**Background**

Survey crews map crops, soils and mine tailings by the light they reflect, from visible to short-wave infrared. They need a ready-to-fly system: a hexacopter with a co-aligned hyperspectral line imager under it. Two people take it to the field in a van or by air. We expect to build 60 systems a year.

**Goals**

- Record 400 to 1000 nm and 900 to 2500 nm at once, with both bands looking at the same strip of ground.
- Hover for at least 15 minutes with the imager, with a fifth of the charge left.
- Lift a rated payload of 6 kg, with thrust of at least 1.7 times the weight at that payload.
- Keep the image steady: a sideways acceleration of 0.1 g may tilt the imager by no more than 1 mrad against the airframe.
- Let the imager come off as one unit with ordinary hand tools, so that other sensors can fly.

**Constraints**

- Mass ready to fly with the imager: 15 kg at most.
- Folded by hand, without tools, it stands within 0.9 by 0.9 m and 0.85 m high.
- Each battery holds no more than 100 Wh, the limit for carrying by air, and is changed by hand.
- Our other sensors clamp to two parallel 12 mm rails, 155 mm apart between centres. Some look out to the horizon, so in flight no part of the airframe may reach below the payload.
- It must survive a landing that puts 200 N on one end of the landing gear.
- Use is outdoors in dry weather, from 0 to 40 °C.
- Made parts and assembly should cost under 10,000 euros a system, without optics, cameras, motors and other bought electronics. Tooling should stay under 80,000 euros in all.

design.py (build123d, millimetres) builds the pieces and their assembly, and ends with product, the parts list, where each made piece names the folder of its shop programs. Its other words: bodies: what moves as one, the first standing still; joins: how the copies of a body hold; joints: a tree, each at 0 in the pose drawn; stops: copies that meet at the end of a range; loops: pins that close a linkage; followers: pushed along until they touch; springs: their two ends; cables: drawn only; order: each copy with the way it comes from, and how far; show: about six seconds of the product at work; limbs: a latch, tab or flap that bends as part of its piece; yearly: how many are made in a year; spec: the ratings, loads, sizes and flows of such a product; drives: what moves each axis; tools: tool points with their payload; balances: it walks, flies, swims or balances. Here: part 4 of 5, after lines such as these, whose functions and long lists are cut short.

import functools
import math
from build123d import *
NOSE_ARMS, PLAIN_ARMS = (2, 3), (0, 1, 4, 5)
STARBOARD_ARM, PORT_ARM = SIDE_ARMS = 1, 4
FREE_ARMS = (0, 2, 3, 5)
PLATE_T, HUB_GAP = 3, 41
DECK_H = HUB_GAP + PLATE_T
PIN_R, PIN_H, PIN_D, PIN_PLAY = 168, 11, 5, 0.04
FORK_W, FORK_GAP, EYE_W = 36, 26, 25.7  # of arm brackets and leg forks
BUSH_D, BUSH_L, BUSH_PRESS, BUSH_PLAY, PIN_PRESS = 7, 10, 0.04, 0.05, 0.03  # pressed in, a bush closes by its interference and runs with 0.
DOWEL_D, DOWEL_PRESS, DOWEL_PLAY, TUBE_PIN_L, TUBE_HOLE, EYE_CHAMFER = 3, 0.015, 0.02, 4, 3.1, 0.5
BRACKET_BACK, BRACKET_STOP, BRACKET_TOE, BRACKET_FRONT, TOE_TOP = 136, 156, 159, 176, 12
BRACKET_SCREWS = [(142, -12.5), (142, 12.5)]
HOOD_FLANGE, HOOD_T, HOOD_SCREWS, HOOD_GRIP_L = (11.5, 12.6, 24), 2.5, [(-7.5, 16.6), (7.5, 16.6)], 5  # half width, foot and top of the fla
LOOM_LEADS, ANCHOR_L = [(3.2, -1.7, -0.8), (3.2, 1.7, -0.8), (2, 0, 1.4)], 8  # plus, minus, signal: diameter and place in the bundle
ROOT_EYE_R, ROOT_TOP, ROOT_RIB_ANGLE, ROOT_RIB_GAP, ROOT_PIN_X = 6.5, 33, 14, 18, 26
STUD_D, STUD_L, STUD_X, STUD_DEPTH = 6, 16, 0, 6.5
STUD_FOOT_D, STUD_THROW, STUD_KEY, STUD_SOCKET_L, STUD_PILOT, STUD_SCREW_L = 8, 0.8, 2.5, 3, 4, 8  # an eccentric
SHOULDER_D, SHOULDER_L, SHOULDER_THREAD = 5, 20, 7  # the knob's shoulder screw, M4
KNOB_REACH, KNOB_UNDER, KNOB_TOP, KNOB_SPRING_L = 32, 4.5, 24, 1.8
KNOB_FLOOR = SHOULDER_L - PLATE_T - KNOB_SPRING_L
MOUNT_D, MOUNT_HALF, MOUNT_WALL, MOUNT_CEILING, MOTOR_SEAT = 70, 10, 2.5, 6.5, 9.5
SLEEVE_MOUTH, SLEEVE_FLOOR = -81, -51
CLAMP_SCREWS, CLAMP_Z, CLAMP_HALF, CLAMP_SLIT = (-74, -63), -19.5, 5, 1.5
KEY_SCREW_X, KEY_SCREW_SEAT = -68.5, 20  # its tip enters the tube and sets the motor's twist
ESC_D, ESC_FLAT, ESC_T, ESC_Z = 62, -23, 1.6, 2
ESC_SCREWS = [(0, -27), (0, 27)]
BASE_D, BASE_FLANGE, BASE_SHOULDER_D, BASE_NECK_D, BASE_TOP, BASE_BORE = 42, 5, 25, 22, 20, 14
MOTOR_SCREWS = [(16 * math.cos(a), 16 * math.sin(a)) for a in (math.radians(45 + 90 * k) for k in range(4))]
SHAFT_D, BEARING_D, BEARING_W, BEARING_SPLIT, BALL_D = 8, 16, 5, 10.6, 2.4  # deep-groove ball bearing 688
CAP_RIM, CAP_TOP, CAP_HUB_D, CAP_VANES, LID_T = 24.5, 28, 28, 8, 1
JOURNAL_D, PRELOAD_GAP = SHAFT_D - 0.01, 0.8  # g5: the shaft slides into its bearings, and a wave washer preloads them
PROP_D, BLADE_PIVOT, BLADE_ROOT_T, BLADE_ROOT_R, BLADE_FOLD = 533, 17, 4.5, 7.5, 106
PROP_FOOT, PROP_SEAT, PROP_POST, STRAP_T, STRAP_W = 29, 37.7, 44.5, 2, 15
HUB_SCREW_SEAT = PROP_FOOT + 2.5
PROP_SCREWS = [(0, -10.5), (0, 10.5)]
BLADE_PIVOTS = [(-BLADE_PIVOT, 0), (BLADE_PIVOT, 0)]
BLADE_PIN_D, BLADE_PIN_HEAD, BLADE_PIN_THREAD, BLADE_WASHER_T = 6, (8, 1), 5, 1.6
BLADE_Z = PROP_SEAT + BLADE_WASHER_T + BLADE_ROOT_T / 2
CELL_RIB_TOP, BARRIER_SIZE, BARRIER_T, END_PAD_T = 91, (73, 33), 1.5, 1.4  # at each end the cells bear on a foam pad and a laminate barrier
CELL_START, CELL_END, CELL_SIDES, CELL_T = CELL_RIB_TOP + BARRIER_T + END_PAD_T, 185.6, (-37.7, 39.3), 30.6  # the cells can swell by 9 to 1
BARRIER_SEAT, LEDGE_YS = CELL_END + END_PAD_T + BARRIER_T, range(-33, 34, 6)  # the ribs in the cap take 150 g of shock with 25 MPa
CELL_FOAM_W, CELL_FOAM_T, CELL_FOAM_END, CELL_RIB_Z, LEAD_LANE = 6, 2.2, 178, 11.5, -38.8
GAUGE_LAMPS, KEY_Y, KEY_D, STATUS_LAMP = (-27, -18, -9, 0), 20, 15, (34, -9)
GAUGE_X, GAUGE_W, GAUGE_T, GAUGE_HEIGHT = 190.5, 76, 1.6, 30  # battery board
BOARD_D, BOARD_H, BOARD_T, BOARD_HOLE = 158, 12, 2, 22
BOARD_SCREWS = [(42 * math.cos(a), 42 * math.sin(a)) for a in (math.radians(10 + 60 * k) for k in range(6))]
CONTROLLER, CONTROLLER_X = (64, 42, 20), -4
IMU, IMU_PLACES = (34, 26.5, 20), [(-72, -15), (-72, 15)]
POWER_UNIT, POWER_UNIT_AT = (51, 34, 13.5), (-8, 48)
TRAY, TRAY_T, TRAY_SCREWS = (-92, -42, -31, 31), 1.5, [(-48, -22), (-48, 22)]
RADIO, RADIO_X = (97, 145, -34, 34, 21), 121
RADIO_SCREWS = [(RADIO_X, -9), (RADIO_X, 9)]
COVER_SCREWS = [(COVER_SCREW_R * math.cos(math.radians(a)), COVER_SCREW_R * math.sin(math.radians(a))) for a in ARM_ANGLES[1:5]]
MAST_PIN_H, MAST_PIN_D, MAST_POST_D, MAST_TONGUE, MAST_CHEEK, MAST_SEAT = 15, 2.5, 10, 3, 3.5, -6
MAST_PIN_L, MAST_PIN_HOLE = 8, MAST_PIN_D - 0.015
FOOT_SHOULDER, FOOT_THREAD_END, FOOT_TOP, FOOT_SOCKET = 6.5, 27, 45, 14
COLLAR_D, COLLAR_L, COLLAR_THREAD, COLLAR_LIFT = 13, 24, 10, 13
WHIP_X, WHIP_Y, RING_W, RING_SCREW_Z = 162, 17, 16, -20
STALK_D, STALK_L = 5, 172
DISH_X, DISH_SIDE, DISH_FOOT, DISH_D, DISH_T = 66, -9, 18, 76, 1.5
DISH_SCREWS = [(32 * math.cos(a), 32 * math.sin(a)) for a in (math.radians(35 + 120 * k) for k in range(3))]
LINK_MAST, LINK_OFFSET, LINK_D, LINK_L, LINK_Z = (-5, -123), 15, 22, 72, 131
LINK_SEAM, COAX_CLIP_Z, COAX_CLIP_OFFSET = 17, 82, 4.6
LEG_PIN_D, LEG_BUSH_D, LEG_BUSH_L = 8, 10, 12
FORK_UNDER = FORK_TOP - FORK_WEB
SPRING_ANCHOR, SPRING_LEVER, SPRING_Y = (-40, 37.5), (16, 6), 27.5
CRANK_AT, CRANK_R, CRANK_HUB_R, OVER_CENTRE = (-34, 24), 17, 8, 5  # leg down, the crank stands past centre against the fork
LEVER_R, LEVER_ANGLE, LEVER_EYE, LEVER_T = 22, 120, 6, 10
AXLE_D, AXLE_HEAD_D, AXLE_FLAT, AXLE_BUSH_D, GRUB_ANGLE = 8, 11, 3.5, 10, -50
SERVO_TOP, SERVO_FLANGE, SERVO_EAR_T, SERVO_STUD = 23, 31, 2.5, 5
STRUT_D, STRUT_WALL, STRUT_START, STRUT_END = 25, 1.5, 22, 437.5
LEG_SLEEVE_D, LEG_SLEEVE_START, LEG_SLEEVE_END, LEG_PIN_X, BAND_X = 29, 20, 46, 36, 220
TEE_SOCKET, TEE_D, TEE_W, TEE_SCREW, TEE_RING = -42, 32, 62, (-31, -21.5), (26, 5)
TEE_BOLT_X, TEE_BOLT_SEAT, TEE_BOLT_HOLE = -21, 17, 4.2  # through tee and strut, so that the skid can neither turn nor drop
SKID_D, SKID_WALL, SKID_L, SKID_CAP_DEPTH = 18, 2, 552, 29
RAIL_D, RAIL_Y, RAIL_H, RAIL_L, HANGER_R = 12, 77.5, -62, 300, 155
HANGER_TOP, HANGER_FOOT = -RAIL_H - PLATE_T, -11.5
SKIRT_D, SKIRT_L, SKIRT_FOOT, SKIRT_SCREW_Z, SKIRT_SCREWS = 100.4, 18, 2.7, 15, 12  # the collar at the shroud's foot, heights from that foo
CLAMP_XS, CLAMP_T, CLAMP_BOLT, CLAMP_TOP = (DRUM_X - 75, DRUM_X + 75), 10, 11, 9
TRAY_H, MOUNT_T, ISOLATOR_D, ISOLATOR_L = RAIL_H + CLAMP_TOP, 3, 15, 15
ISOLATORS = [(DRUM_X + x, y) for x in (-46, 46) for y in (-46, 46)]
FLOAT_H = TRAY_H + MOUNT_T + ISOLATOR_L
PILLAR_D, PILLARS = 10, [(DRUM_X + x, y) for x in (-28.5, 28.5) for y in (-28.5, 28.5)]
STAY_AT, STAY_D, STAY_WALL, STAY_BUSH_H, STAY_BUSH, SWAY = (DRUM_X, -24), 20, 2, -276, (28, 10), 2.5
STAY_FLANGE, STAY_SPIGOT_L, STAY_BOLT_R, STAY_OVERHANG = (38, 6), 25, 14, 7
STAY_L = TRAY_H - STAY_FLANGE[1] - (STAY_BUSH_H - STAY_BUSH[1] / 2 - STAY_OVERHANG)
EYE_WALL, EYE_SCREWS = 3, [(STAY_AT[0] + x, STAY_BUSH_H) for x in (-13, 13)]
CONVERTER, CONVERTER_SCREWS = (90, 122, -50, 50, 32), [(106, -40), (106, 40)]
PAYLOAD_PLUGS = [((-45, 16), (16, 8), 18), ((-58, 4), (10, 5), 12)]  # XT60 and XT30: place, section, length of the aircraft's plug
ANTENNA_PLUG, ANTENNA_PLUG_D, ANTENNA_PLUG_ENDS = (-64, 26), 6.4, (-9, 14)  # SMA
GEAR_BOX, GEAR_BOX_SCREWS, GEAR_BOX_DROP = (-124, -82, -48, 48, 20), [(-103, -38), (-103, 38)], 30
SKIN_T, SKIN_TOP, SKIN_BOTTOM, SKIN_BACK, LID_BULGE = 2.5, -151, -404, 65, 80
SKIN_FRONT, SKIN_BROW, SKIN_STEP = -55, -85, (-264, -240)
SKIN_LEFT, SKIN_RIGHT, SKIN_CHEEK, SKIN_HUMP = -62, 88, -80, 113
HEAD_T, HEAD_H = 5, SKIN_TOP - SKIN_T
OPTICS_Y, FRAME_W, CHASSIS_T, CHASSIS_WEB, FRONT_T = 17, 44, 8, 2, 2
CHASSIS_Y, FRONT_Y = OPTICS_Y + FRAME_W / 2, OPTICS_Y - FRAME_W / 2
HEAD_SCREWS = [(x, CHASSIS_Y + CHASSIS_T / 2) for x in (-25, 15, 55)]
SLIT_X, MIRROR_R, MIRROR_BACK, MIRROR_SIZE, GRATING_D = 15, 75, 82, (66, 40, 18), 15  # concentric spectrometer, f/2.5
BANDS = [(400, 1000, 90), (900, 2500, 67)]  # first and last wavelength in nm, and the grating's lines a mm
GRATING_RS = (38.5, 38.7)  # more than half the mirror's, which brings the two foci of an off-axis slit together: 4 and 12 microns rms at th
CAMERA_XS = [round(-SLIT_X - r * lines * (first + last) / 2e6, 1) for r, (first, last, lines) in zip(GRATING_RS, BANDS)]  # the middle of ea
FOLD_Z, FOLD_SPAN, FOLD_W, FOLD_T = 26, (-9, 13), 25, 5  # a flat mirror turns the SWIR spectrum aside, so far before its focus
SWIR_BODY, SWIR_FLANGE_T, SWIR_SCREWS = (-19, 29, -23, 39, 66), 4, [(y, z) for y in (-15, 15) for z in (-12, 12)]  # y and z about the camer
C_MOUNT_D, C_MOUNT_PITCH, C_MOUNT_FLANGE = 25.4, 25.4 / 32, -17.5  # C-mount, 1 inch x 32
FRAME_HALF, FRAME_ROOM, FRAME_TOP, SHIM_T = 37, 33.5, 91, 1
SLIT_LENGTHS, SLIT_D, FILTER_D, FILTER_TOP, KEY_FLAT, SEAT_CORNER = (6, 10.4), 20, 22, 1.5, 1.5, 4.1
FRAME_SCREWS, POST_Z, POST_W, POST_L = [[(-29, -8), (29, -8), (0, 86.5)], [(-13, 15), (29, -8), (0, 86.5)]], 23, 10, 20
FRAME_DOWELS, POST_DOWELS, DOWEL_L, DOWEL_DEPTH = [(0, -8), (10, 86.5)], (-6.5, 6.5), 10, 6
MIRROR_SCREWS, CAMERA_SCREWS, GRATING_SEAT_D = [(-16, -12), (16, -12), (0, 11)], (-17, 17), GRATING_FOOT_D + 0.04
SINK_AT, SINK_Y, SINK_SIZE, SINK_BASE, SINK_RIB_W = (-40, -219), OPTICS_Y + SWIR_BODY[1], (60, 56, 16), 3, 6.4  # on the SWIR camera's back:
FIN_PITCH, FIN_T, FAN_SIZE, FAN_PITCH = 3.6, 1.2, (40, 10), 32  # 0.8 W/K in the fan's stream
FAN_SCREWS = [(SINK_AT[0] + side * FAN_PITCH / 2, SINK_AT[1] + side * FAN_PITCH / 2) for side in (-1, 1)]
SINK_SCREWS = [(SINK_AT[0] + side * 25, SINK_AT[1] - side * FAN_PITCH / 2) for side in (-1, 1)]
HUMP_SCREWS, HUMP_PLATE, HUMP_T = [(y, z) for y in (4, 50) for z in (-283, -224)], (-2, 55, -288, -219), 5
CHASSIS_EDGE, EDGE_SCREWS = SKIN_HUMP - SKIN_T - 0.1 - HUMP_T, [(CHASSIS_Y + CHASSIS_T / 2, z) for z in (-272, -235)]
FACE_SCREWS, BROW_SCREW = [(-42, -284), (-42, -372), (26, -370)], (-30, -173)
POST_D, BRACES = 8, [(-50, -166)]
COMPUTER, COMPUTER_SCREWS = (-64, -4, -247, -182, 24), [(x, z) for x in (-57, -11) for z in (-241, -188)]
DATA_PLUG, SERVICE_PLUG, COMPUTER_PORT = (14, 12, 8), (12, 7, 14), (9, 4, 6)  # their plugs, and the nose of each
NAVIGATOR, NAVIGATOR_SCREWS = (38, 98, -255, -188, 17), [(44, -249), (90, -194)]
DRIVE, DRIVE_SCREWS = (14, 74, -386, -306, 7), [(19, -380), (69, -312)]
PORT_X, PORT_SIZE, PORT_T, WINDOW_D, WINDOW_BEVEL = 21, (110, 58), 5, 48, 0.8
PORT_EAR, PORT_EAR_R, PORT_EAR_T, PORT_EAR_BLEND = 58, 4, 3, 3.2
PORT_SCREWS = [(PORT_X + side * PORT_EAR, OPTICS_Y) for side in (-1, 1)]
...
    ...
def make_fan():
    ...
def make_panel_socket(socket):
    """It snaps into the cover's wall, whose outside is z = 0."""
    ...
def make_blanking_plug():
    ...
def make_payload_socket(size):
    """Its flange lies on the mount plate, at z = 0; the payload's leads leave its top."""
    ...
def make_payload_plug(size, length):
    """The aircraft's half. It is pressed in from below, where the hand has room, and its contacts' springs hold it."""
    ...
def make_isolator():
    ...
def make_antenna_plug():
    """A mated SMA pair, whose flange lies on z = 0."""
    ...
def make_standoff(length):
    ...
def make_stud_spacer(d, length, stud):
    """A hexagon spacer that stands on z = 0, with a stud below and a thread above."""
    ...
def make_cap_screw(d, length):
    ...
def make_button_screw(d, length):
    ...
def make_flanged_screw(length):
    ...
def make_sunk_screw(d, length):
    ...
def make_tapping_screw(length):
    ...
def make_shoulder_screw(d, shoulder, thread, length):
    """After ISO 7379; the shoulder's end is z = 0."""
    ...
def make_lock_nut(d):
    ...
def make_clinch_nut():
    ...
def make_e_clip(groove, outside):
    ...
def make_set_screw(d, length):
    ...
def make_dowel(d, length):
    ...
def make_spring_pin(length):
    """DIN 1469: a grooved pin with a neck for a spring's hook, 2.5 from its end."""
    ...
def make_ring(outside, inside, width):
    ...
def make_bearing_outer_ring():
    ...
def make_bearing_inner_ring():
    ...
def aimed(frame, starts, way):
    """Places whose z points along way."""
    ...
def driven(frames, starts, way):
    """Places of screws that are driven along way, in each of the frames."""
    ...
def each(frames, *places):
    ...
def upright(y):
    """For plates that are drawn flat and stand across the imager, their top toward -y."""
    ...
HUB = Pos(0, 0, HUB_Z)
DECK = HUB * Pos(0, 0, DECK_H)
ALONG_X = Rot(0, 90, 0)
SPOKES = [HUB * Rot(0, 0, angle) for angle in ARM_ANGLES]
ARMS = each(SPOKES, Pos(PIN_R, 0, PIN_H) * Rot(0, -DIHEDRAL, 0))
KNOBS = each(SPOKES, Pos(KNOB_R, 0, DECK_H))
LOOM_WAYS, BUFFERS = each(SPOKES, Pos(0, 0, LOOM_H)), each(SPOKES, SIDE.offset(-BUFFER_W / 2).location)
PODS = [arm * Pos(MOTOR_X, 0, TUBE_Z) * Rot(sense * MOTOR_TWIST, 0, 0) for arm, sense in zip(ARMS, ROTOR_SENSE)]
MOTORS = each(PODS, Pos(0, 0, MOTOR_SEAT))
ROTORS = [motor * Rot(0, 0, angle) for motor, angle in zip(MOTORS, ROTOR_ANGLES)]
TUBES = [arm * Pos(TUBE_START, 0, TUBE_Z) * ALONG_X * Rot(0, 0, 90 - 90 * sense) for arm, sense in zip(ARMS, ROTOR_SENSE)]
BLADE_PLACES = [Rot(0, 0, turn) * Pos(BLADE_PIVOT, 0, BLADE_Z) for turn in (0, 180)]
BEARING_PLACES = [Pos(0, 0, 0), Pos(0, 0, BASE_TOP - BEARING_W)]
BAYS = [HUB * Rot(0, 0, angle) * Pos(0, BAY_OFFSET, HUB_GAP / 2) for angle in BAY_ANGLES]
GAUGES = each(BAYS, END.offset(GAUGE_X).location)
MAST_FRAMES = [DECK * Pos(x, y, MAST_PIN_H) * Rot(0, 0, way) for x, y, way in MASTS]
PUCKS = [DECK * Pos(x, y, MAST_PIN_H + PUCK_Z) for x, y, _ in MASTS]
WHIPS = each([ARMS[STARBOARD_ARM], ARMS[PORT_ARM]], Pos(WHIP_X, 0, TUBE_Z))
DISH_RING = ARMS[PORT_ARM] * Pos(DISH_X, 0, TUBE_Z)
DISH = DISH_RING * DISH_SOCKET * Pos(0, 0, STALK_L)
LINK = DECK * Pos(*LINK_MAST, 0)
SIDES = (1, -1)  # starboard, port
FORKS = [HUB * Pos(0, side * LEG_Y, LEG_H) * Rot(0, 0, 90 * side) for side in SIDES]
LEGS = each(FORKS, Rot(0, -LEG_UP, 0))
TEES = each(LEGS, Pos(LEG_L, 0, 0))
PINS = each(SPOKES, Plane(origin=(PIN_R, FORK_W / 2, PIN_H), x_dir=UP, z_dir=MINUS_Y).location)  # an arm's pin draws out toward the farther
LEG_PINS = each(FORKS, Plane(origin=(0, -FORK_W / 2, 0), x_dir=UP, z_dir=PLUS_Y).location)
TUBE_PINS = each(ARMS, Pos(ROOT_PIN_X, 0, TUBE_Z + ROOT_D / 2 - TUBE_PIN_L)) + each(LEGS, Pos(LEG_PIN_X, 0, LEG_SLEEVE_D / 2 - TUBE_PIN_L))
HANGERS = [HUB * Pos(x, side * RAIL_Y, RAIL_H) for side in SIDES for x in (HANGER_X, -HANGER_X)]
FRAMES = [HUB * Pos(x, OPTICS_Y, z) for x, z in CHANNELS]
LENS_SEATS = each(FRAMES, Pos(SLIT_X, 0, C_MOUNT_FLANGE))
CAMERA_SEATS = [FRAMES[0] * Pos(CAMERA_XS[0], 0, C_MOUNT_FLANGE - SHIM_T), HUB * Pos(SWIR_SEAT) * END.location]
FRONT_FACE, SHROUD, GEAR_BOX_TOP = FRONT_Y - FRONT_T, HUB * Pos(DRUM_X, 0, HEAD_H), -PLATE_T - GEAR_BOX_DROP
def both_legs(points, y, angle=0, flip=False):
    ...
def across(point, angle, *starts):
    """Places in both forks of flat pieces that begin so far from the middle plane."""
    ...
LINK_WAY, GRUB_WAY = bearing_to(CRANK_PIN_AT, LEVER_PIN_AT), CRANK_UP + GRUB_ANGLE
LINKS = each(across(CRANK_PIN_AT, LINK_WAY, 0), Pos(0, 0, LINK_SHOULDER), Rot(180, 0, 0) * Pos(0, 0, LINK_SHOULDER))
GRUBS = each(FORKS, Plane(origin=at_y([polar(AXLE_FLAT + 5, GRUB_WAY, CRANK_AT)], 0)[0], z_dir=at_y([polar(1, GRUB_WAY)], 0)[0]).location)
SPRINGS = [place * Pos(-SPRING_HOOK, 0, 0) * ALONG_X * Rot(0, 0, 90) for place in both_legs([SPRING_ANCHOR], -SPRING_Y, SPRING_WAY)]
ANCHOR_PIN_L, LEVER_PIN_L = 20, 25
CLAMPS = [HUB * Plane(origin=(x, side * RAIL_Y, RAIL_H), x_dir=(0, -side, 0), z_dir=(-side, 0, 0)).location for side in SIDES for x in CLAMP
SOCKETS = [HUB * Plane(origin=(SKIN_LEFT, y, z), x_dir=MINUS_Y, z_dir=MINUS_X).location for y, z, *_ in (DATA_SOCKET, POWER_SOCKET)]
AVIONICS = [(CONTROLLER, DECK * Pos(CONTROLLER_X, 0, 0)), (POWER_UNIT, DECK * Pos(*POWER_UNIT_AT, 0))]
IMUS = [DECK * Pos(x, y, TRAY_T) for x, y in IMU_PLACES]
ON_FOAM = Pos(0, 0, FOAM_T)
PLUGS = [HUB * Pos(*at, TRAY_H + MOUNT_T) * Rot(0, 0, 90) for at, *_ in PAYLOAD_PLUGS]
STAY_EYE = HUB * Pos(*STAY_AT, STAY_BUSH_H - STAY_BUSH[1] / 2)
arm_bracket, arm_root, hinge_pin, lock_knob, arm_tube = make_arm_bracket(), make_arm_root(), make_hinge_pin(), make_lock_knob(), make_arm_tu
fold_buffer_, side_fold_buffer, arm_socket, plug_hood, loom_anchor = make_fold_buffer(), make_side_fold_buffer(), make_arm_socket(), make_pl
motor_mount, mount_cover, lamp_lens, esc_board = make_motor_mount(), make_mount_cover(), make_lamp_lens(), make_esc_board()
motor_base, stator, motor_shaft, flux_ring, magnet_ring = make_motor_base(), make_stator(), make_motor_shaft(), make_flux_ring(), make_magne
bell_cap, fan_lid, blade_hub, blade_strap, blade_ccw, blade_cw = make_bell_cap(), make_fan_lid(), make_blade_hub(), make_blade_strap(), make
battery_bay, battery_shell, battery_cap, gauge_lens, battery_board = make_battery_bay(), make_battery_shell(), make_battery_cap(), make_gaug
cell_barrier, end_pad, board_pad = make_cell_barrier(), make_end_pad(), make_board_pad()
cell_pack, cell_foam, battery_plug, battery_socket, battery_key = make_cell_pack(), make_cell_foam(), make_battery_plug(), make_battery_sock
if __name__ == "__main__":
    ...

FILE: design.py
    mast_base, mast_foot, mast_collar, mast_rod, puck_plate, gnss_puck = make_mast_base(), make_mast_foot(), make_mast_collar(), make_mast_rod(), make_puck_plate(), make_gnss_puck()
    antenna_clamp, blade_antenna, antenna_stalk = make_antenna_clamp(), make_blade_antenna(), make_antenna_stalk()
    leg_fork, leg_root, crank_axle, servo_spacer, servo_case, servo_output = make_leg_fork(), make_leg_root(), make_crank_axle(), make_stud_spacer(4, SPACER_L, SERVO_STUD), make_servo_case(), make_servo_output()
    crank, leg_link, leg_spring, leg_strut, leg_band = make_crank(), make_leg_link(), make_leg_spring(), make_leg_strut(), make_leg_band()
    skid_tee, thumb_nut, skid, skid_cap = make_skid_tee(), make_thumb_nut(), make_skid(), make_skid_cap()
    rail, rail_hanger, rail_clamp, isolator, pillar = make_rail(), make_rail_hanger(), make_rail_clamp(), make_isolator(), make_pillar()
    mirror_block, grating_post = make_mirror(), make_grating_post()
    face_post, brace, imu, imu_foam, arm_plug = make_face_post(), make_brace(), make_unit(IMU), make_foam(IMU), make_arm_plug()
    bush, stud, mast_pin, standoff = make_ring(BUSH_D + BUSH_PRESS, PIN_D + BUSH_PLAY, BUSH_L), make_lock_stud(), make_dowel(MAST_PIN_D, MAST_PIN_L), make_standoff(BOARD_H)
    outer_ring, inner_ring = make_bearing_outer_ring(), make_bearing_inner_ring()
    pin_clip, shaft_clip, wave_washer, nylon_washer = make_e_clip(4, 9), make_e_clip(6, 12), make_ring(11, 6.4, PROP_POST - BLADE_Z - BLADE_ROOT_T / 2), make_ring(12, 6.4, BLADE_WASHER_T)
    lock_nut, tee_nut, clinch_nut, window = make_lock_nut(3), make_lock_nut(4), make_clinch_nut(), tube(WINDOW_D, 0, 2)
    root_grommet, bearing_washer = make_root_grommet(), make_ring(BEARING_SPLIT - 0.2, SHAFT_D + 0.2, PRELOAD_GAP)
    tube_pin, optics_dowel, gear_box_spacer = make_dowel(DOWEL_D, TUBE_PIN_L), make_dowel(DOWEL_D, DOWEL_L), make_stud_spacer(3, GEAR_BOX_DROP, 6)
    m3 = {length: make_button_screw(3, length) for length in (6, 8, 10, 12, 14, 16, 20, 25, 35)}
    m4 = {length: make_button_screw(4, length) for length in (8, 10, 12, 20, 40)}
    cap3 = {length: make_cap_screw(3, length) for length in (6, 8, 10)}
    cap4 = {length: make_cap_screw(4, length) for length in (25, 80)}
    sunk_m25, sunk_m3, sunk_m4, flanged = make_sunk_screw(2.5, 8), make_sunk_screw(3, 8), make_sunk_screw(4, 12), make_flanged_screw(10)
    short_tapping, long_tapping = make_tapping_screw(6.5), make_tapping_screw(9.5)
    knob_screw, knob_spring, grub_screw, stud_screw = make_shoulder_screw(SHOULDER_D, SHOULDER_L, 4, SHOULDER_THREAD), make_ring(9, 6, KNOB_SPRING_L), make_set_screw(4, 5), make_set_screw(3, STUD_SCREW_L)
    blade_pin, leg_pin, leg_bush = make_blade_pin(), make_leg_pin(), make_ring(LEG_BUSH_D + BUSH_PRESS, LEG_PIN_D + BUSH_PLAY, LEG_BUSH_L)
    link_pin, axle_bush = make_link_pin(), make_ring(AXLE_BUSH_D + BUSH_PRESS, AXLE_D + BUSH_PLAY, (FORK_W - FORK_GAP) / 2)
    anchor_pin, lever_pin = make_spring_pin(ANCHOR_PIN_L), make_spring_pin(LEVER_PIN_L)

    assembly = Compound(children=[
        HUB * make_lower_plate(),  # Lower plate-1
        HUB * Pos(0, 0, HUB_GAP) * make_upper_plate(),  # Upper plate-1
        DECK * make_top_cover(),  # Top cover-1
        *[place * clinch_nut for place in aimed(HUB, at_z(COVER_SCREWS, HUB_GAP), DOWN)],  # Cover nut
        *[place * m3[8] for place in driven([DECK], at_z(COVER_SCREWS, PLATE_T), DOWN)],  # Cover screw
        *[place * arm_bracket for place in SPOKES],  # Arm bracket
        *[place * m3[10] for place in driven(SPOKES, at_z(BRACKET_SCREWS, -PLATE_T), UP)],  # Lower bracket screw
        *[place * m3[10] for place in driven(SPOKES, at_z(BRACKET_SCREWS, DECK_H), DOWN)],  # Upper bracket screw
        *[place * m4[20] for place in driven(FORKS, at_z([FORK_TOE], FORK_UNDER), UP)],  # Toe screw
        *[BUFFERS[k] * fold_buffer_ for k in FREE_ARMS],  # Fold buffer
        *[BUFFERS[k] * side_fold_buffer for k in SIDE_ARMS],  # Side fold buffer
        *[place * hinge_pin for place in PINS],  # Hinge pin
        *[place * pin_clip for place in each(PINS, Pos(0, 0, PIN_GROOVE[0] + 0.02) * Rot(0, 0, 180))],  # Pin clip
        *[place * bush for arm in ARMS for place in aimed(arm, [(0, -EYE_W / 2, 0), (0, EYE_W / 2 - BUSH_L, 0)], PLUS_Y)],  # Hinge bush
        *[place * arm_root for place in ARMS],  # Arm root
        *[place * arm_socket for place in LOOM_WAYS],  # Arm socket
        *[place * arm_plug for place in LOOM_WAYS],  # Arm plug
        *[place * plug_hood for place in LOOM_WAYS],  # Plug hood
        *[place * m3[8] for place in driven(SPOKES, at_x(HOOD_SCREWS, BRACKET_STOP + HOOD_T), MINUS_X)],  # Hood screw
        *[place * loom_anchor for place in each(PODS, END.offset(SLEEVE_FLOOR - ANCHOR_L).location)],  # Loom anchor
        *[place * root_grommet for place in ARMS],  # Root grommet
        *[place * stud for place in each(ARMS, Pos(STUD_X, STUD_THROW, ROOT_TOP - STUD_DEPTH))],  # Lock stud
        *[place * stud_screw for place in driven(ARMS, [(STUD_X, STUD_THROW + STUD_FOOT_R + STUD_SCREW_L, STUD_SCREW_Z)], MINUS_Y)],  # Stud screw
        *[place * lock_knob for place in KNOBS],  # Lock knob
        *[place * knob_spring for place in each(KNOBS, Pos(0, 0, KNOB_FLOOR))],  # Knob washer
        *[place * knob_screw for place in each(KNOBS, Pos(0, 0, -PLATE_T))],  # Knob screw
        *[place * arm_tube for place in TUBES],  # Arm tube
        *[place * tube_pin for place in TUBE_PINS],  # Tube pin
        *[PODS[k] * motor_mount for k in PLAIN_ARMS],  # Motor mount
        *[PODS[k] * motor_mount for k in NOSE_ARMS],  # Nose motor mount
        *[PODS[k] * mount_cover for k in PLAIN_ARMS],  # Mount cover
        *[PODS[k] * mount_cover for k in NOSE_ARMS],  # Nose mount cover
        *[PODS[k] * lamp_lens for k in PLAIN_ARMS],  # Lamp lens
        *[PODS[k] * lamp_lens for k in NOSE_ARMS],  # Nose lamp lens
        *[place * m3[16] for place in driven(PODS, [(x, -CLAMP_HALF, CLAMP_Z) for x in CLAMP_SCREWS], PLUS_Y)],  # Sleeve screw
        *[place * lock_nut for place in driven(PODS, [(x, CLAMP_HALF, CLAMP_Z) for x in CLAMP_SCREWS], MINUS_Y)],  # Sleeve nut
        *[place * m3[8] for place in driven(PODS, [(KEY_SCREW_X, 0, KEY_SCREW_SEAT)], DOWN)],  # Key screw
        *[place * esc_board for place in each(PODS, Pos(0, 0, ESC_Z) * Rot(180, 0, 0))],  # Speed controller
        *[place * long_tapping for place in driven(PODS, at_z(ESC_SCREWS, COVER_POST_TOP - 2), UP)],  # Controller screw
        *[place * motor_base for place in MOTORS],  # Motor base
        *[place * m3[8] for place in driven(PODS, at_z(MOTOR_SCREWS, MOUNT_CEILING), UP)],  # Motor screw
        *[place * stator for place in MOTORS],  # Stator
        *[place * outer_ring for place in each(MOTORS, *BEARING_PLACES)],  # Bearing outer ring
        *[place * inner_ring for place in each(MOTORS, *BEARING_PLACES)],  # Bearing inner ring
        *[place * motor_shaft for place in ROTORS],  # Motor shaft
        *[place * bearing_washer for place in each(MOTORS, Pos(0, 0, BASE_TOP))],  # Bearing washer
        *[place * shaft_clip for place in each(MOTORS, Pos(0, 0, SHAFT_GROOVE[0]))],  # Shaft clip
        *[place * flux_ring for place in ROTORS],  # Flux ring
        *[place * magnet_ring for place in ROTORS],  # Magnet ring
        *[place * bell_cap for place in ROTORS],  # Bell cap
        *[place * fan_lid for place in each(ROTORS, Pos(0, 0, CAP_TOP))],  # Fan lid
        *[place * blade_hub for place in ROTORS],  # Blade hub
        *[place * blade_pin for place in driven(ROTORS, at_z(BLADE_PIVOTS[::-1], 0), DOWN)],  # Blade pin
        *[place * cap3[8] for place in driven(ROTORS, at_z(PROP_SCREWS, HUB_SCREW_SEAT), DOWN)],  # Hub screw
        *[place * nylon_washer for place in driven(ROTORS, at_z(BLADE_PIVOTS[::-1], PROP_SEAT), DOWN)],  # Blade washer
        *[place * blade_ccw for place in each(ROTORS[0::2], *BLADE_PLACES)],  # Blade CCW
        *[place * blade_cw for place in each(ROTORS[1::2], *BLADE_PLACES)],  # Blade CW
        *[place * wave_washer for place in driven(ROTORS, at_z(BLADE_PIVOTS[::-1], BLADE_Z + BLADE_ROOT_T / 2), DOWN)],  # Blade spring washer
        *[place * blade_strap for place in each(ROTORS, Pos(0, 0, PROP_POST))],  # Blade strap
        *[place * cap3[6] for place in driven(ROTORS, at_z(BLADE_PIVOTS[::-1], PROP_POST + STRAP_T), DOWN)],  # Blade screw
        *[place * battery_bay for place in BAYS],  # Battery bay
        *[place * battery_shell for place in BAYS],  # Battery shell
        *[place * battery_cap for place in BAYS],  # Battery cap
        *[place * cell_pack for place in BAYS],  # Cell pack
        *[place * cell_foam for place in each(BAYS, Pos(0, 0, CELL_T / 2), Pos(0, 0, -CELL_T / 2 - CELL_FOAM_T))],  # Cell foam
        *[place * battery_plug for place in BAYS],  # Battery plug
        *[place * gauge_lens for place in BAYS],  # Gauge lens
        *[place * battery_board for place in GAUGES],  # Battery board
        *[place * battery_key for place in each(GAUGES, Pos(KEY_Y, 0, GAUGE_T))],  # Battery key
        *[place * end_pad for place in each(BAYS, *(END.offset(x).location for x in (CELL_START - END_PAD_T, CELL_END)))],  # Cell end pad
        *[place * cell_barrier for place in each(BAYS, *(END.offset(x).location for x in (CELL_RIB_TOP, BARRIER_SEAT - BARRIER_T)))],  # Cell barrier
        *[place * board_pad for place in each(BAYS, END.offset(BARRIER_SEAT).location)],  # Board pad
        HUB * Pos(0, 0, BOARD_H) * make_distribution_board(),  # Distribution board-1
        *[place * battery_socket for place in BAYS],  # Battery socket
        *[place * standoff for place in aimed(HUB, at_z(BOARD_SCREWS, 0), UP)],  # Board standoff
        *[place * m3[8] for place in driven([HUB], at_z(BOARD_SCREWS, -PLATE_T), UP)],  # Standoff screw
        *[place * m3[6] for place in driven([HUB], at_z(BOARD_SCREWS, BOARD_H + BOARD_T), DOWN)],  # Board screw
        AVIONICS[0][1] * make_foam(CONTROLLER),  # Controller damper-1
        AVIONICS[0][1] * ON_FOAM * make_unit(CONTROLLER),  # Flight controller-1
        AVIONICS[1][1] * make_foam(POWER_UNIT),  # Power module pad-1
        AVIONICS[1][1] * ON_FOAM * make_unit(POWER_UNIT),  # Power module-1
        DECK * make_imu_tray(),  # IMU tray-1
        *[place * m3[10] for place in driven([DECK], at_z(TRAY_SCREWS, TRAY_T), DOWN)],  # Tray screw
        *[place * lock_nut for place in aimed(HUB, at_z(TRAY_SCREWS, HUB_GAP), DOWN)],  # Tray nut
        *[place * imu_foam for place in IMUS],  # IMU damper
        *[place * ON_FOAM * imu for place in IMUS],  # IMU
        HUB * Pos(0, 0, -PLATE_T) * Rot(180, 0, 0) * make_screwed_unit(RADIO, RADIO_SCREWS, 2.5, 7),  # Radio-1
        *[place * sunk_m25 for place in driven([HUB], at_z(RADIO_SCREWS, 0), DOWN)],  # Radio screw
        *[place * mast_base for place in MAST_FRAMES],  # Mast base
        *[place * sunk_m25 for place in driven([HUB], at_z(MAST_PLACES, HUB_GAP), UP)],  # Mast screw
        *[place * mast_pin for frame in MAST_FRAMES for place in aimed(frame, [(0, -MAST_PIN_L / 2, 0)], PLUS_Y)],  # Mast pin
        *[place * mast_foot for place in MAST_FRAMES],  # Mast foot
        *[place * mast_collar for place in MAST_FRAMES],  # Mast collar
        *[place * mast_rod for place in each(MAST_FRAMES, Pos(0, 0, FOOT_TOP - FOOT_SOCKET))],  # Mast rod
        *[place * puck_plate for place in PUCKS],  # Puck plate
        *[place * gnss_puck for place in PUCKS],  # GNSS puck
        *[place * antenna_clamp for place in WHIPS],  # Antenna clamp
        *[place * blade_antenna for place in WHIPS],  # Radio antenna
        *[place * m3[35] for place in driven(WHIPS, [(0, WHIP_Y + 7.5, RING_SCREW_Z)], MINUS_Y)],  # Antenna screw
        *[place * lock_nut for place in driven([*WHIPS, DISH_RING], [(0, -CLAMP_HALF, RING_SCREW_Z)], PLUS_Y)],  # Ring nut
        DISH_RING * make_stalk_clamp(),  # Stalk clamp-1
        *[place * m3[16] for place in driven([DISH_RING], [(0, CLAMP_HALF, RING_SCREW_Z)], MINUS_Y)],  # Stalk clamp screw
        *[place * antenna_stalk for place in (DISH_RING * DISH_SOCKET, LINK * Pos(0, 0, STALK_L) * Rot(180, 0, 0))],  # Antenna stalk
        *[place * m3[8] for place in driven([DISH], [(0, 0, DISH_T)], DOWN) + driven([LINK], [(0, 0, -PLATE_T)], UP)],  # Stalk screw
        DISH * make_ground_plane(),  # Ground plane-1
        DISH * Pos(0, 0, DISH_T) * make_imager_antenna(),  # Imager antenna-1
        *[place * m3[10] for place in driven([DISH], at_z(DISH_SCREWS, 0), UP)],  # Ground plane screw
        *[place * lock_nut for place in aimed(DISH, at_z(DISH_SCREWS, DISH_T + 2.5), UP)],  # Ground plane nut
        LINK * Pos(0, 0, LINK_Z) * make_link_clip(),  # Link clip-1
        LINK * Pos(LINK_OFFSET, 0, LINK_Z + 1.5) * make_link_antenna(),  # Link antenna-1
        LINK * Pos(0, 0, COAX_CLIP_Z) * make_coax_clip(),  # Coax clip-1
        *[place * leg_fork for place in FORKS],  # Leg fork
        *[place * m4[10] for place in driven([HUB], at_z(FORK_PLACES, 0), DOWN)],  # Fork screw
        *[place * servo_spacer for place in both_legs(SERVO_HOLES, FORK_W / 2)],  # Servo spacer
        *[place * servo_case for place in both_legs([CRANK_AT], SERVO_TOP)],  # Servo case
        *[place * servo_output for place in both_legs([CRANK_AT], SERVO_TOP, GRUB_WAY)],  # Servo output
        *[place * m4[8] for place in both_legs(SERVO_HOLES, SERVO_FLANGE + SERVO_EAR_T)],  # Servo screw
        *[place * axle_bush for place in across(CRANK_AT, 0, FORK_GAP / 2, -FORK_W / 2)],  # Axle bush
        *[place * crank_axle for place in both_legs([CRANK_AT], 0, GRUB_WAY)],  # Crank axle
        *[place * crank for place in across(CRANK_AT, CRANK_UP, -LEVER_T / 2)],  # Crank
        *[place * grub_screw for place in GRUBS],  # Crank screw
        *[place * bush for place in both_legs([CRANK_PIN_AT, LEVER_PIN_AT], -BUSH_L / 2)],  # Link bush
        *[place * leg_link for place in LINKS],  # Leg link
        *[place * link_pin for place in both_legs([CRANK_PIN_AT, LEVER_PIN_AT], 0)],  # Link pin
        *[place * anchor_pin for place in both_legs([SPRING_ANCHOR], ANCHOR_PIN_L - SPRING_Y - 2.5, flip=True)],  # Spring anchor
        *[place * lever_pin for place in both_legs([SPRING_ENDS[1]], LEVER_PIN_L - SPRING_Y - 2.5, flip=True)],  # Spring pin
        *[place * leg_spring for place in SPRINGS],  # Leg spring
        *[place * leg_root for place in LEGS],  # Leg root
        *[place * leg_bush for leg in LEGS for place in aimed(leg, [(0, -EYE_W / 2, 0), (0, EYE_W / 2 - LEG_BUSH_L, 0)], PLUS_Y)],  # Leg bush
        *[place * leg_pin for place in LEG_PINS],  # Leg pin
        *[place * shaft_clip for place in each(LEG_PINS, Pos(0, 0, LEG_PIN_GROOVE[0] + 0.02) * Rot(0, 0, 180))],  # Leg pin clip
        *[place * leg_strut for place in each(LEGS, Pos(STRUT_START, 0, 0) * ALONG_X)],  # Leg strut
        *[place * leg_band for place in each(LEGS, Pos(BAND_X, 0, 0) * ALONG_X)],  # Leg band
        *[place * skid_tee for place in TEES],  # Skid tee
        *[place * cap4[25] for place in driven(TEES, at_y([TEE_SCREW], -CLAMP_HALF - 1), PLUS_Y)],  # Tee screw
        *[place * thumb_nut for place in driven(TEES, at_y([TEE_SCREW], CLAMP_HALF + 1), MINUS_Y)],  # Thumb nut
        *[place * m4[40] for place in driven(TEES, [(TEE_BOLT_X, TEE_BOLT_SEAT, 0)], MINUS_Y)],  # Tee bolt
        *[place * tee_nut for place in driven(TEES, [(TEE_BOLT_X, -TEE_BOLT_SEAT, 0)], PLUS_Y)],  # Tee nut
        *[place * skid for place in driven(TEES, [(0, -SKID_L / 2, 0)], MINUS_Y)],  # Skid
        *[place * skid_cap for tee in TEES for side in SIDES for place in aimed(tee, [(0, side * (SKID_L / 2 - SKID_CAP_DEPTH), 0)], (0, side, 0))],  # Skid cap
        *[HUB * Pos(-RAIL_L / 2, side * RAIL_Y, RAIL_H) * ALONG_X * rail for side in SIDES],  # Rail
        *[place * rail_hanger for place in HANGERS],  # Rail hanger
        *[place * cap4[80] for place in driven(HANGERS, [(0, 0, HANGER_FOOT)], UP)],  # Hanger screw
        *[place * rail_clamp for place in CLAMPS],  # Rail clamp
        *[place * m3[16] for place in driven(CLAMPS, [(-CLAMP_BOLT, -9, 0)], PLUS_Y)],  # Rail clamp screw
        *[place * m4[10] for place in driven([HUB], at_z(LUG_PLACES, TRAY_H), UP)],  # Payload screw
        HUB * Pos(0, 0, TRAY_H) * make_mount_plate(),  # Mount plate-1
        HUB * Pos(0, 0, TRAY_H) * Rot(180, 0, 0) * make_converter(),  # Payload converter-1
        *[place * m3[8] for place in driven([HUB], at_z(CONVERTER_SCREWS, TRAY_H + MOUNT_T), DOWN)],  # Converter screw
        HUB * Pos(0, 0, GEAR_BOX_TOP) * Rot(180, 0, 0) * make_screwed_unit(GEAR_BOX, GEAR_BOX_SCREWS, 3, 7),  # Retract controller-1
        *[place * gear_box_spacer for place in aimed(HUB, at_z(GEAR_BOX_SCREWS, GEAR_BOX_TOP), UP)],  # Retract controller spacer
        *[place * sunk_m3 for place in driven([HUB], at_z(GEAR_BOX_SCREWS, 0), DOWN)],  # Retract controller screw
        PLUGS[0] * make_payload_socket(PAYLOAD_PLUGS[0][1]),  # Payload socket-1
        PLUGS[0] * make_payload_plug(*PAYLOAD_PLUGS[0][1:]),  # Payload plug-1
        PLUGS[1] * make_payload_socket(PAYLOAD_PLUGS[1][1]),  # Trigger socket-1
        PLUGS[1] * make_payload_plug(*PAYLOAD_PLUGS[1][1:]),  # Trigger plug-1
        HUB * Pos(*ANTENNA_PLUG, TRAY_H + MOUNT_T) * make_antenna_plug(),  # Antenna plug-1

        *[place * isolator for place in aimed(HUB, at_z(ISOLATORS, TRAY_H + MOUNT_T), UP)],  # Isolator
        *[place * m4[8] for place in driven([HUB], at_z(ISOLATORS, TRAY_H), UP)],  # Lower isolator screw
        *[place * m4[8] for place in driven([HUB], at_z(ISOLATORS, FLOAT_H + MOUNT_T), DOWN)],  # Upper isolator screw
        HUB * Pos(0, 0, FLOAT_H) * make_floating_plate(),  # Floating plate-1
        HUB * Pos(*STAY_AT, TRAY_H) * make_stay_foot(),  # Stay foot-1
        *[place * m4[8] for place in driven([HUB], at_z(STAY_PLACES, TRAY_H + MOUNT_T), DOWN)],  # Stay screw
        HUB * Pos(*STAY_AT, TRAY_H - STAY_FLANGE[1] - STAY_L) * make_stay(),  # Stay-1
        STAY_EYE * make_stay_eye(),  # Stay eye-1
        STAY_EYE * make_stay_bush(),  # Stay bush-1
        *[place * m3[6] for place in driven([HUB], at_y(EYE_SCREWS, FRONT_Y), MINUS_Y)],  # Stay eye screw
        *[place * pillar for place in aimed(HUB, at_z(PILLARS, HEAD_H), UP)],  # Pillar
        *[place * m4[12] for place in driven([HUB], at_z(PILLARS, FLOAT_H + MOUNT_T), DOWN)],  # Upper pillar screw
        *[place * m4[12] for place in driven([HUB], at_z(PILLARS, CHASSIS_TOP), UP)],  # Lower pillar screw
        SHROUD * make_shroud(),  # Shroud-1
        SHROUD * make_shroud_collar(),  # Shroud collar-1
        *[place * short_tapping for way in SKIRT_WAYS for place in aimed(SHROUD, [Vector(way) * SKIRT_D / 2 + Vector(UP) * SKIRT_SCREW_Z], way)],  # Collar screw
        HUB * Pos(0, 0, HEAD_H) * make_head_plate(),  # Head plate-1
        *[place * sunk_m4 for place in driven([HUB], at_z(HEAD_SCREWS, HEAD_H), DOWN)],  # Head screw
        upright(CHASSIS_Y) * make_chassis_plate(),  # Chassis plate-1
        upright(FRONT_Y) * make_front_plate(),  # Front plate-1
        *[place * optics_dowel for place in aimed(HUB, at_y(DOWEL_PLACES, CHASSIS_Y - DOWEL_L / 2), PLUS_Y)],  # Optics dowel
        FRAMES[0] * make_spectrometer_frame(),  # Spectrometer frame-1
        FRAMES[1] * make_swir_spectrometer_frame(),  # SWIR spectrometer frame-1
        *[place * grating_post for place in each(FRAMES, Pos(0, 0, POST_Z))],  # Grating post
        *[place * brace for place in aimed(HUB, at_y(BRACES, FRONT_Y), PLUS_Y)],  # Brace
        *[place * m3[14] for place in driven([HUB], at_y(FRAME_PLACES + BRACES, CHASSIS_BACK), MINUS_Y)],  # Chassis screw
        *[place * m3[8] for place in driven([HUB], at_y(FRAME_PLACES + BRACES, FRONT_FACE), PLUS_Y)],  # Front screw
        *[place * mirror_block for place in FRAMES],  # Mirror
        *[place * m3[14] for place in driven(FRAMES, at_z(MIRROR_SCREWS, FRAME_TOP), DOWN)],  # Mirror screw
        FRAMES[0] * make_grating(GRATING_RS[0]),  # VNIR grating-1
        FRAMES[1] * make_grating(GRATING_RS[1]),  # SWIR grating-1
        FRAMES[0] * Pos(SLIT_X, 0, 0) * make_slit(SLIT_LENGTHS[0]),  # VNIR slit-1
        FRAMES[1] * Pos(SLIT_X, 0, 0) * make_slit(SLIT_LENGTHS[1]),  # SWIR slit-1
        FRAMES[0] * Pos(CAMERA_XS[0], 0, 0) * make_order_filter(),  # VNIR filter-1
        FRAMES[1] * Pos(CAMERA_XS[1], 0, FOLD_Z) * Rot(0, -45, 0) * make_fold_mirror(),  # Fold mirror-1
        CAMERA_SEATS[0] * make_focus_shim(),  # Focus shim-1
        CAMERA_SEATS[1] * make_swir_focus_shim(),  # SWIR focus shim-1
        LENS_SEATS[0] * make_lens(36, 29),  # VNIR lens-1
        LENS_SEATS[1] * make_lens(108, 32),  # SWIR lens-1
        CAMERA_SEATS[0] * make_vnir_camera(),  # VNIR camera-1
        CAMERA_SEATS[1] * make_swir_camera(),  # SWIR camera-1
        *[place * cap3[8] for place in driven(CAMERA_SEATS[:1], [(0, y, -3) for y in CAMERA_SCREWS], UP)],  # VNIR camera screw
        *[place * cap3[10] for place in driven(CAMERA_SEATS[1:], at_z(SWIR_SCREWS, -SWIR_FLANGE_T), UP)],  # SWIR camera screw
        HUB * make_heat_sink(),  # Heat sink-1
        *[place * m3[20] for place in driven([HUB], at_y(SINK_SCREWS, FAN_Y), MINUS_Y)],  # Sink screw
        HUB * END.offset(CHASSIS_EDGE).location * make_hump_plate(),  # Hump plate-1
        *[place * make_sunk_screw(3, 10) for place in driven([HUB], at_x(EDGE_SCREWS, CHASSIS_EDGE + HUMP_T), MINUS_X)],  # Hump plate screw
        upright(FRONT_FACE) * make_computer(),  # Computer-1
        upright(FRONT_FACE) * DATA_PORT.location * make_lead_plug(DATA_PLUG),  # Data plug-1
        upright(FRONT_FACE) * SERVICE_PORT.location * make_lead_plug(SERVICE_PLUG),  # Service plug-1
        *[place * m3[8] for place in driven([HUB], at_y(COMPUTER_SCREWS, FRONT_Y), MINUS_Y)],  # Computer screw
        upright(CHASSIS_BACK + NAVIGATOR[4]) * make_bolted_unit(NAVIGATOR, NAVIGATOR_SCREWS),  # Imager GNSS IMU-1
        *[place * m3[25] for place in driven([HUB], at_y(NAVIGATOR_SCREWS, CHASSIS_BACK + NAVIGATOR[4]), MINUS_Y)],  # GNSS IMU screw
        upright(CHASSIS_BACK + DRIVE[4]) * make_bolted_unit(DRIVE, DRIVE_SCREWS),  # Data store-1
        *[place * m3[14] for place in driven([HUB], at_y(DRIVE_SCREWS, CHASSIS_BACK + DRIVE[4]), MINUS_Y)],  # Data store screw
        *[place * face_post for place in aimed(HUB, at_y(FACE_SCREWS, FRONT_FACE), MINUS_Y)],  # Face post
        *[place * make_brow_post() for place in aimed(HUB, at_y([BROW_SCREW], FRONT_FACE), MINUS_Y)],  # Brow post
        *[place * m4[10] for place in driven([HUB], at_y(FACE_SCREWS + [BROW_SCREW], FRONT_Y), MINUS_Y)],  # Post screw
        HUB * make_imager_cover(),  # Imager cover-1
        *[place * flanged for place in driven([HUB], at_y(FACE_SCREWS, SKIN_FRONT) + at_y([BROW_SCREW], SKIN_BROW), PLUS_Y)],  # Face screw
        *[place * flanged for place in driven([HUB], at_x(HUMP_SCREWS, SKIN_HUMP), MINUS_X)],  # Hump screw
        SOCKETS[0] * make_panel_socket(DATA_SOCKET),  # Data socket-1
        SOCKETS[1] * make_panel_socket(POWER_SOCKET),  # Service socket-1
        HUB * Pos(PORT_X, OPTICS_Y, SKIN_BOTTOM) * make_port_plate(),  # Port plate-1
        *[place * m3[12] for place in driven([HUB], at_z(PORT_SCREWS, SKIN_BOTTOM - PORT_EAR_T), UP)],  # Port screw
        *[place * lock_nut for place in aimed(HUB, at_z(PORT_SCREWS, SKIN_BOTTOM + SKIN_T), UP)],  # Port nut
        aimed(HUB, at_x([BLANK_AT], SKIN_LEFT), MINUS_X)[0] * make_blanking_plug(),  # Blanking plug-1
        *[HUB * Pos(x, OPTICS_Y, SKIN_BOTTOM - PORT_T + 1) * window for x in LENS_XS],  # Window
        HUB * make_back_lid(),  # Back lid-1
        *[place * long_tapping for start, way in lid_screw_starts() for place in driven([HUB], [start], way)],  # Lid screw
        upright(FAN_Y + FAN_SIZE[1]) * Pos(*SINK_AT, 0) * make_fan(),  # Fan-1
        *[place * m3[16] for place in driven([HUB], at_y(FAN_SCREWS, FAN_Y + FAN_SIZE[1]), MINUS_Y)],  # Fan screw
    ])


# ================================================================ the product
BLACK, RED, CARBON, WHITE = "#1c1c1e plastic", "#c8282c plastic", "#2a2a2a plastic", "#f2f2ee paint"
ANODISED, ALUMINIUM, NYLON, LAMINATE = "#222224 anodised aluminium", "aluminium 6061-T6", "PA6-GF30", "phenolic laminate"


def made(folder, material, finish, **more):
    return {"folder": folder, "material": material, "finish": finish, **more}


def bought(name, finish, grams, material="ABS", **more):
    return {"bought": name, "finish": finish, "material": material, "grams": grams, **more}


def standard(size, *names, finish="blackened steel"):
    return {name: {"bought": size, "finish": finish} for name in names}


def thread(male, d, start, end, pitch=None):
    return {"male": male, "d": d, "pitch": pitch or PITCH[d], "from": list(start), "to": list(end)}


def foot_threads(places, d, depth):
    return [thread(False, d, (x, y, 0), (x, y, depth)) for x, y in places]


def stud_spacer(d, length, stud, grams):
    threads = [thread(True, d, (0, 0, 0), (0, 0, -stud)), thread(False, d, (0, 0, length), (0, 0, length - 8))]
    return bought(f"hexagon spacer M{d} x {length:g}, male and female", ANODISED, grams, ALUMINIUM, threads=threads)


MOTOR = "frameless brushless motor 6010, 24 slots, 28 poles, 130 rpm/V, 44 V, 21 A"
SERVO = "retract servo 8.4 V, 3.4 N m, steel gearbox 300:1, potentiometer, 25-tooth spline"
C_THREAD = [thread(True, C_MOUNT_D, (0, 0, 0), (0, 0, 4), C_MOUNT_PITCH)]
BUSH = bought("plain bush 5 x 7 x 10, fibre-filled polymer, 80 MPa", "#55555a plastic", 0.3, NYLON)
FLANGED = bought("flanged button screw ISO 7380-2 M4 x 10", "blackened steel", 1.8, "bolt steel 23MnB4", threads=[thread(True, 4, (0, 0, 0), (0, 0, -10))])
PIECES = {
    "Lower plate": made("lower_plate", LAMINATE, CARBON), "Upper plate": made("upper_plate", LAMINATE, CARBON),
    "Top cover": made("top_cover", "PA12", BLACK), "IMU tray": made("imu_tray", "aluminium 5052-H32", ANODISED),
    "Arm bracket": made("arm_bracket", ALUMINIUM, ANODISED), "Arm root": made("arm_root", ALUMINIUM, ANODISED),
    "Hinge pin": made("hinge_pin", "alloy steel 42CrMo4", "blackened steel"), "Lock knob": made("lock_knob", "PA12", RED),
    "Lock stud": made("lock_stud", "stainless steel 303", "stainless steel"),
    "Fold buffer": made("fold_buffer", "rubber NBR", "black rubber"), "Side fold buffer": made("side_fold_buffer", "rubber NBR", "black rubber"),
    "Arm tube": made("arm_tube", LAMINATE, CARBON), "Plug hood": made("plug_hood", "PA12", BLACK), "Loom anchor": made("loom_anchor", "PA12", BLACK),
    "Motor mount": made("motor_mount", NYLON, BLACK), "Nose motor mount": made("motor_mount", NYLON, RED),
    "Mount cover": made("mount_cover", "PA12", BLACK), "Nose mount cover": made("mount_cover", "PA12", RED),
    "Lamp lens": made("lamp_lens", "PETG", "#7dffc8 plastic"), "Nose lamp lens": made("lamp_lens", "PETG", "#ffc0c0 plastic"),
    "Speed controller": made("esc_board", "FR4", "#14501e plastic"),
    "Motor base": made("motor_base", ALUMINIUM, ANODISED), "Motor shaft": made("motor_shaft", "stainless steel 303", "stainless steel"),
    "Flux ring": made("flux_ring", "mild steel S235", "#222224 paint"), "Bell cap": made("bell_cap", ALUMINIUM, "#55555a anodised aluminium"),
    "Fan lid": made("fan_lid", "aluminium 5052-H32", ANODISED), "Blade hub": made("blade_hub", ALUMINIUM, ANODISED),
    "Blade strap": made("blade_strap", ALUMINIUM, ANODISED), "Blade pin": made("blade_pin", "alloy steel 42CrMo4", "blackened steel"),
    "Blade CCW": made("blade_ccw", NYLON, "#47484c plastic"), "Blade CW": made("blade_cw", NYLON, "#47484c plastic"),
    "Battery bay": made("battery_bay", "PC-ABS V0", BLACK), "Battery shell": made("battery_shell", "PC-ABS V0", BLACK),
    "Battery cap": made("battery_cap", "PC-ABS V0", "#3c3c3e plastic"), "Gauge lens": made("gauge_lens", "resin", "#e4e8ff plastic"),
    "Cell barrier": made("cell_barrier", LAMINATE, "#b08a50 plastic"), "Battery board": made("battery_board", "FR4", "#14501e plastic"), "Distribution board": made("distribution_board", "FR4", "#14501e plastic"),
    "Mast base": made("mast_base", ALUMINIUM, ANODISED),
    "Mast foot": made("mast_foot", ALUMINIUM, ANODISED, threads=[thread(True, MAST_POST_D, (0, 0, FOOT_SHOULDER), (0, 0, FOOT_THREAD_END), 1)]),
    "Mast collar": made("mast_collar", ALUMINIUM, ANODISED, threads=[thread(False, MAST_POST_D, (0, 0, MAST_SEAT + COLLAR_L - COLLAR_THREAD), (0, 0, MAST_SEAT + COLLAR_L), 1)]),
    "Mast rod": made("mast_rod", LAMINATE, CARBON), "Puck plate": made("puck_plate", "PA12", BLACK),
    "Antenna clamp": made("antenna_clamp", "PA12", BLACK), "Stalk clamp": made("stalk_clamp", "PA12", BLACK),
    "Antenna stalk": made("antenna_stalk", "aluminium 7075-T6", "aluminium"), "Ground plane": made("ground_plane", "aluminium 5052-H32", ANODISED),
    "Link clip": made("link_clip", "PA12", BLACK),
    "Leg fork": made("leg_fork", ALUMINIUM, ANODISED), "Leg root": made("leg_root", ALUMINIUM, ANODISED), "Leg pin": made("leg_pin", "alloy steel 42CrMo4", "blackened steel"),
    "Link pin": made("link_pin", "alloy steel 42CrMo4", "blackened steel"), "Crank axle": made("crank_axle", "alloy steel 42CrMo4", "blackened steel"),
    "Crank": made("crank", "aluminium 7075-T6", ANODISED), "Leg link": made("leg_link", "aluminium 7075-T6", ANODISED),
    "Leg spring": made("leg_spring", "stainless steel 304", "stainless steel"), "Leg strut": made("leg_strut", "FR4", CARBON),
    "Leg band": made("leg_band", "PA12", BLACK), "Skid tee": made("skid_tee", "aluminium A356", "#1c1c1e paint"),
    "Thumb nut": made("thumb_nut", ALUMINIUM, "#c8282c anodised aluminium"), "Skid": made("skid", "FR4", CARBON), "Skid cap": made("skid_cap", "rubber EPDM", "black rubber"),
    "Rail": made("rail", LAMINATE, CARBON), "Rail hanger": made("rail_hanger", ALUMINIUM, ANODISED), "Rail clamp": made("rail_clamp", ALUMINIUM, ANODISED),
    "Mount plate": made("mount_plate", ALUMINIUM, ANODISED), "Floating plate": made("floating_plate", ALUMINIUM, ANODISED),
    "Stay": made("stay", ALUMINIUM, "aluminium"), "Stay foot": made("stay_foot", ALUMINIUM, "aluminium"), "Stay eye": made("stay_eye", ALUMINIUM, "aluminium"),
    "Pillar": made("pillar", ALUMINIUM, "aluminium"), "Shroud": made("shroud", LAMINATE, BLACK), "Shroud collar": made("shroud_collar", "PA12", BLACK),
    "Head plate": made("head_plate", ALUMINIUM, ANODISED), "Chassis plate": made("chassis_plate", ALUMINIUM, ANODISED),
    "Front plate": made("front_plate", ALUMINIUM, ANODISED), "Spectrometer frame": made("spectrometer_frame", ALUMINIUM, ANODISED),
    "SWIR spectrometer frame": made("swir_spectrometer_frame", ALUMINIUM, ANODISED), "Grating post": made("grating_post", ALUMINIUM, ANODISED), "Brace": made("brace", ALUMINIUM, "aluminium"),
    "Focus shim": made("focus_shim", LAMINATE, CARBON), "SWIR focus shim": made("swir_focus_shim", LAMINATE, CARBON),
    "Heat sink": made("heat_sink", "aluminium 6063-T6", ANODISED), "Hump plate": made("hump_plate", ALUMINIUM, "aluminium"),
    "Face post": made("face_post", ALUMINIUM, "aluminium"), "Brow post": made("brow_post", ALUMINIUM, "aluminium"),
    "Imager cover": made("imager_cover", "PA12", WHITE), "Back lid": made("back_lid", "PA12", WHITE), "Port plate": made("port_plate", ALUMINIUM, ANODISED),

    "Stator": bought(MOTOR, "copper", 125, "electrical steel M270-35A"), "Magnet ring": bought(MOTOR, "nickel", 27, "mild steel S235"),
    "Hinge bush": BUSH, "Link bush": BUSH, "Axle bush": bought("plain bush 8 x 10 x 5, fibre-filled polymer, 80 MPa", "#55555a plastic", 0.2, NYLON),
    "Leg bush": bought("plain bush 8 x 10 x 12, steel-backed PTFE, 250 MPa", "steel", 2.4, "mild steel S235"),
    "Knob screw": bought("shoulder screw 5 x 20, M4 x 7, class 12.9", "blackened steel", 5, "alloy steel 42CrMo4", threads=[thread(True, 4, (0, 0, 0), (0, 0, -SHOULDER_THREAD))]),
    "Servo spacer": stud_spacer(4, SPACER_L, SERVO_STUD, 1.2), "Retract controller spacer": stud_spacer(3, GEAR_BOX_DROP, 6, 2.5),
    "Spring anchor": bought("grooved pin with neck DIN 1469 4 x 20", "steel", 1.9, "steel C45"), "Spring pin": bought("grooved pin with neck DIN 1469 4 x 25", "steel", 2.4, "steel C45"),
    "Cell pack": bought("lithium polymer cells 6S, 22.2 V 4500 mAh, with thermistor and a 50 A fuse link as protection", "aluminium", 500, "PET"),
    "Cell foam": bought("die-cut foam frame 84 x 77 x 2.2", "#303030 plastic", 0.4, "foam"), "Board pad": bought("foam tape 60 x 10 x 2", "#303030 plastic", 0.2, "foam"),
    "Cell end pad": bought("die-cut adhesive foam pad 73 x 33, 2 free, fitted at 1.4", "#303030 plastic", 0.7, "foam"),
    "Battery plug": bought("blade battery connector, recessed female half, 5 poles, 50 A", BLACK, 8, NYLON), "Battery socket": bought("blade battery connector, male half for a board, 5 poles, 50 A", BLACK, 6, NYLON),
    "Battery key": bought("push switch with 15 mm key", "#6a6a6e plastic", 1.5),
    "Arm socket": bought("XT60 panel socket with signal pins, 30 A", "#e8c020 plastic", 5, "PA6"), "Arm plug": bought("XT60 plug with signal pins, 30 A", "#e8c020 plastic", 4, "PA6"),
    "Board standoff": bought("hexagon spacer M3 x 12", "brass", 2, "brass C360", threads=[thread(False, 3, (0, 0, 0), (0, 0, BOARD_H))]),
    "Flight controller": bought("flight controller with inertial unit, 9 V 5 W", "#9a9da2 paint", 66), "IMU": bought("inertial unit, 9 V 1 W", "#9a9da2 paint", 40),
    "Power module": bought("power module, 52 V in, 9 V 5 A out", "#9a9da2 paint", 45),
    "Controller damper": bought("foam damper tape 60 x 38 x 3", "#303030 plastic", 1, "foam"), "Power module pad": bought("foam damper tape 47 x 30 x 3", "#303030 plastic", 1, "foam"),
    "IMU damper": bought("foam damper tape 30 x 22 x 3", "#303030 plastic", 0.5, "foam"),
    "Radio": bought("digital radio link, air unit, 9 V 8 W", BLACK, 70, threads=foot_threads(RADIO_SCREWS, 2.5, 7)),
    "GNSS puck": bought("GNSS receiver and compass puck, 61 mm, 9 V 1 W", "#f2f2ee plastic", 45),
    "Radio antenna": bought("blade antenna 2.4 GHz", "#55555a plastic", 12), "Link antenna": bought("helical antenna 22 x 72", "#3a3a3d plastic", 25),
    "Imager antenna": bought("dual-band GNSS patch antenna", "#d8d8d4 plastic", 60),
    "Servo case": bought(SERVO, "#d6d6cf paint", 68, ALUMINIUM),
    "Servo output": bought(SERVO, "steel", 2.3, "steel C45"),
    "Payload converter": bought("DC converter, 18 V in, 12 V 4 A out", "#3a3a3d paint", 170, ALUMINIUM, threads=foot_threads(CONVERTER_SCREWS, 3, 7)),
    "Retract controller": bought("retract controller, 18 V in, two servo outputs 8.4 V 5 A", BLACK, 60, threads=foot_threads(GEAR_BOX_SCREWS, 3, 7)),
    "Payload socket": bought("XT60 panel socket", RED, 4, "PA6"), "Payload plug": bought("XT60 plug", RED, 4, "PA6"),
    "Trigger socket": bought("XT30 panel socket", "#d8a020 plastic", 1.5, "PA6"), "Trigger plug": bought("XT30 plug", "#d8a020 plastic", 1.5, "PA6"),
    "Stay bush": bought("silicone gel bush 20 x 28 x 10, 50 N/mm across", "black rubber", 3.3, "silicone"),
    "Antenna plug": bought("SMA plug and bulkhead socket", "brass", 6, "brass C360"), "Coax clip": bought("cable clip for a 5 mm rod", BLACK, 0.2, "PA6"),
    "Isolator": bought("silicone gel vibration isolator 15 x 15, M4, 7 N/mm", "black rubber", 6, "silicone", threads=[thread(False, 4, (0, 0, 0), (0, 0, 6)), thread(False, 4, (0, 0, ISOLATOR_L), (0, 0, ISOLATOR_L - 6))]),
    "Mirror": bought("diamond-turned concave mirror, R 75, 66 x 40, form within 0.1 micron, protected silver", "polished aluminium", 72, ALUMINIUM,
                     threads=[thread(False, 3, (x, y, MIRROR_BACK), (x, y, MIRROR_BACK - 6)) for x, y in MIRROR_SCREWS]),
    "VNIR grating": bought(f"convex holographic grating, R {GRATING_RS[0]}, 15 mm, {BANDS[0][2]} lines a mm, 400 to 1000 nm", "#9fd0c0 paint", 2, "glass"),
    "SWIR grating": bought(f"convex holographic grating, R {GRATING_RS[1]}, 15 mm, {BANDS[1][2]} lines a mm, 900 to 2500 nm", "#d8b850 paint", 2, "glass"),
    "VNIR slit": bought("mounted optical slit, 6 mm x 20 microns", "blackened steel", 3, "stainless steel 304"),
    "SWIR slit": bought("mounted optical slit, 10.4 mm x 20 microns", "blackened steel", 3, "stainless steel 304"),
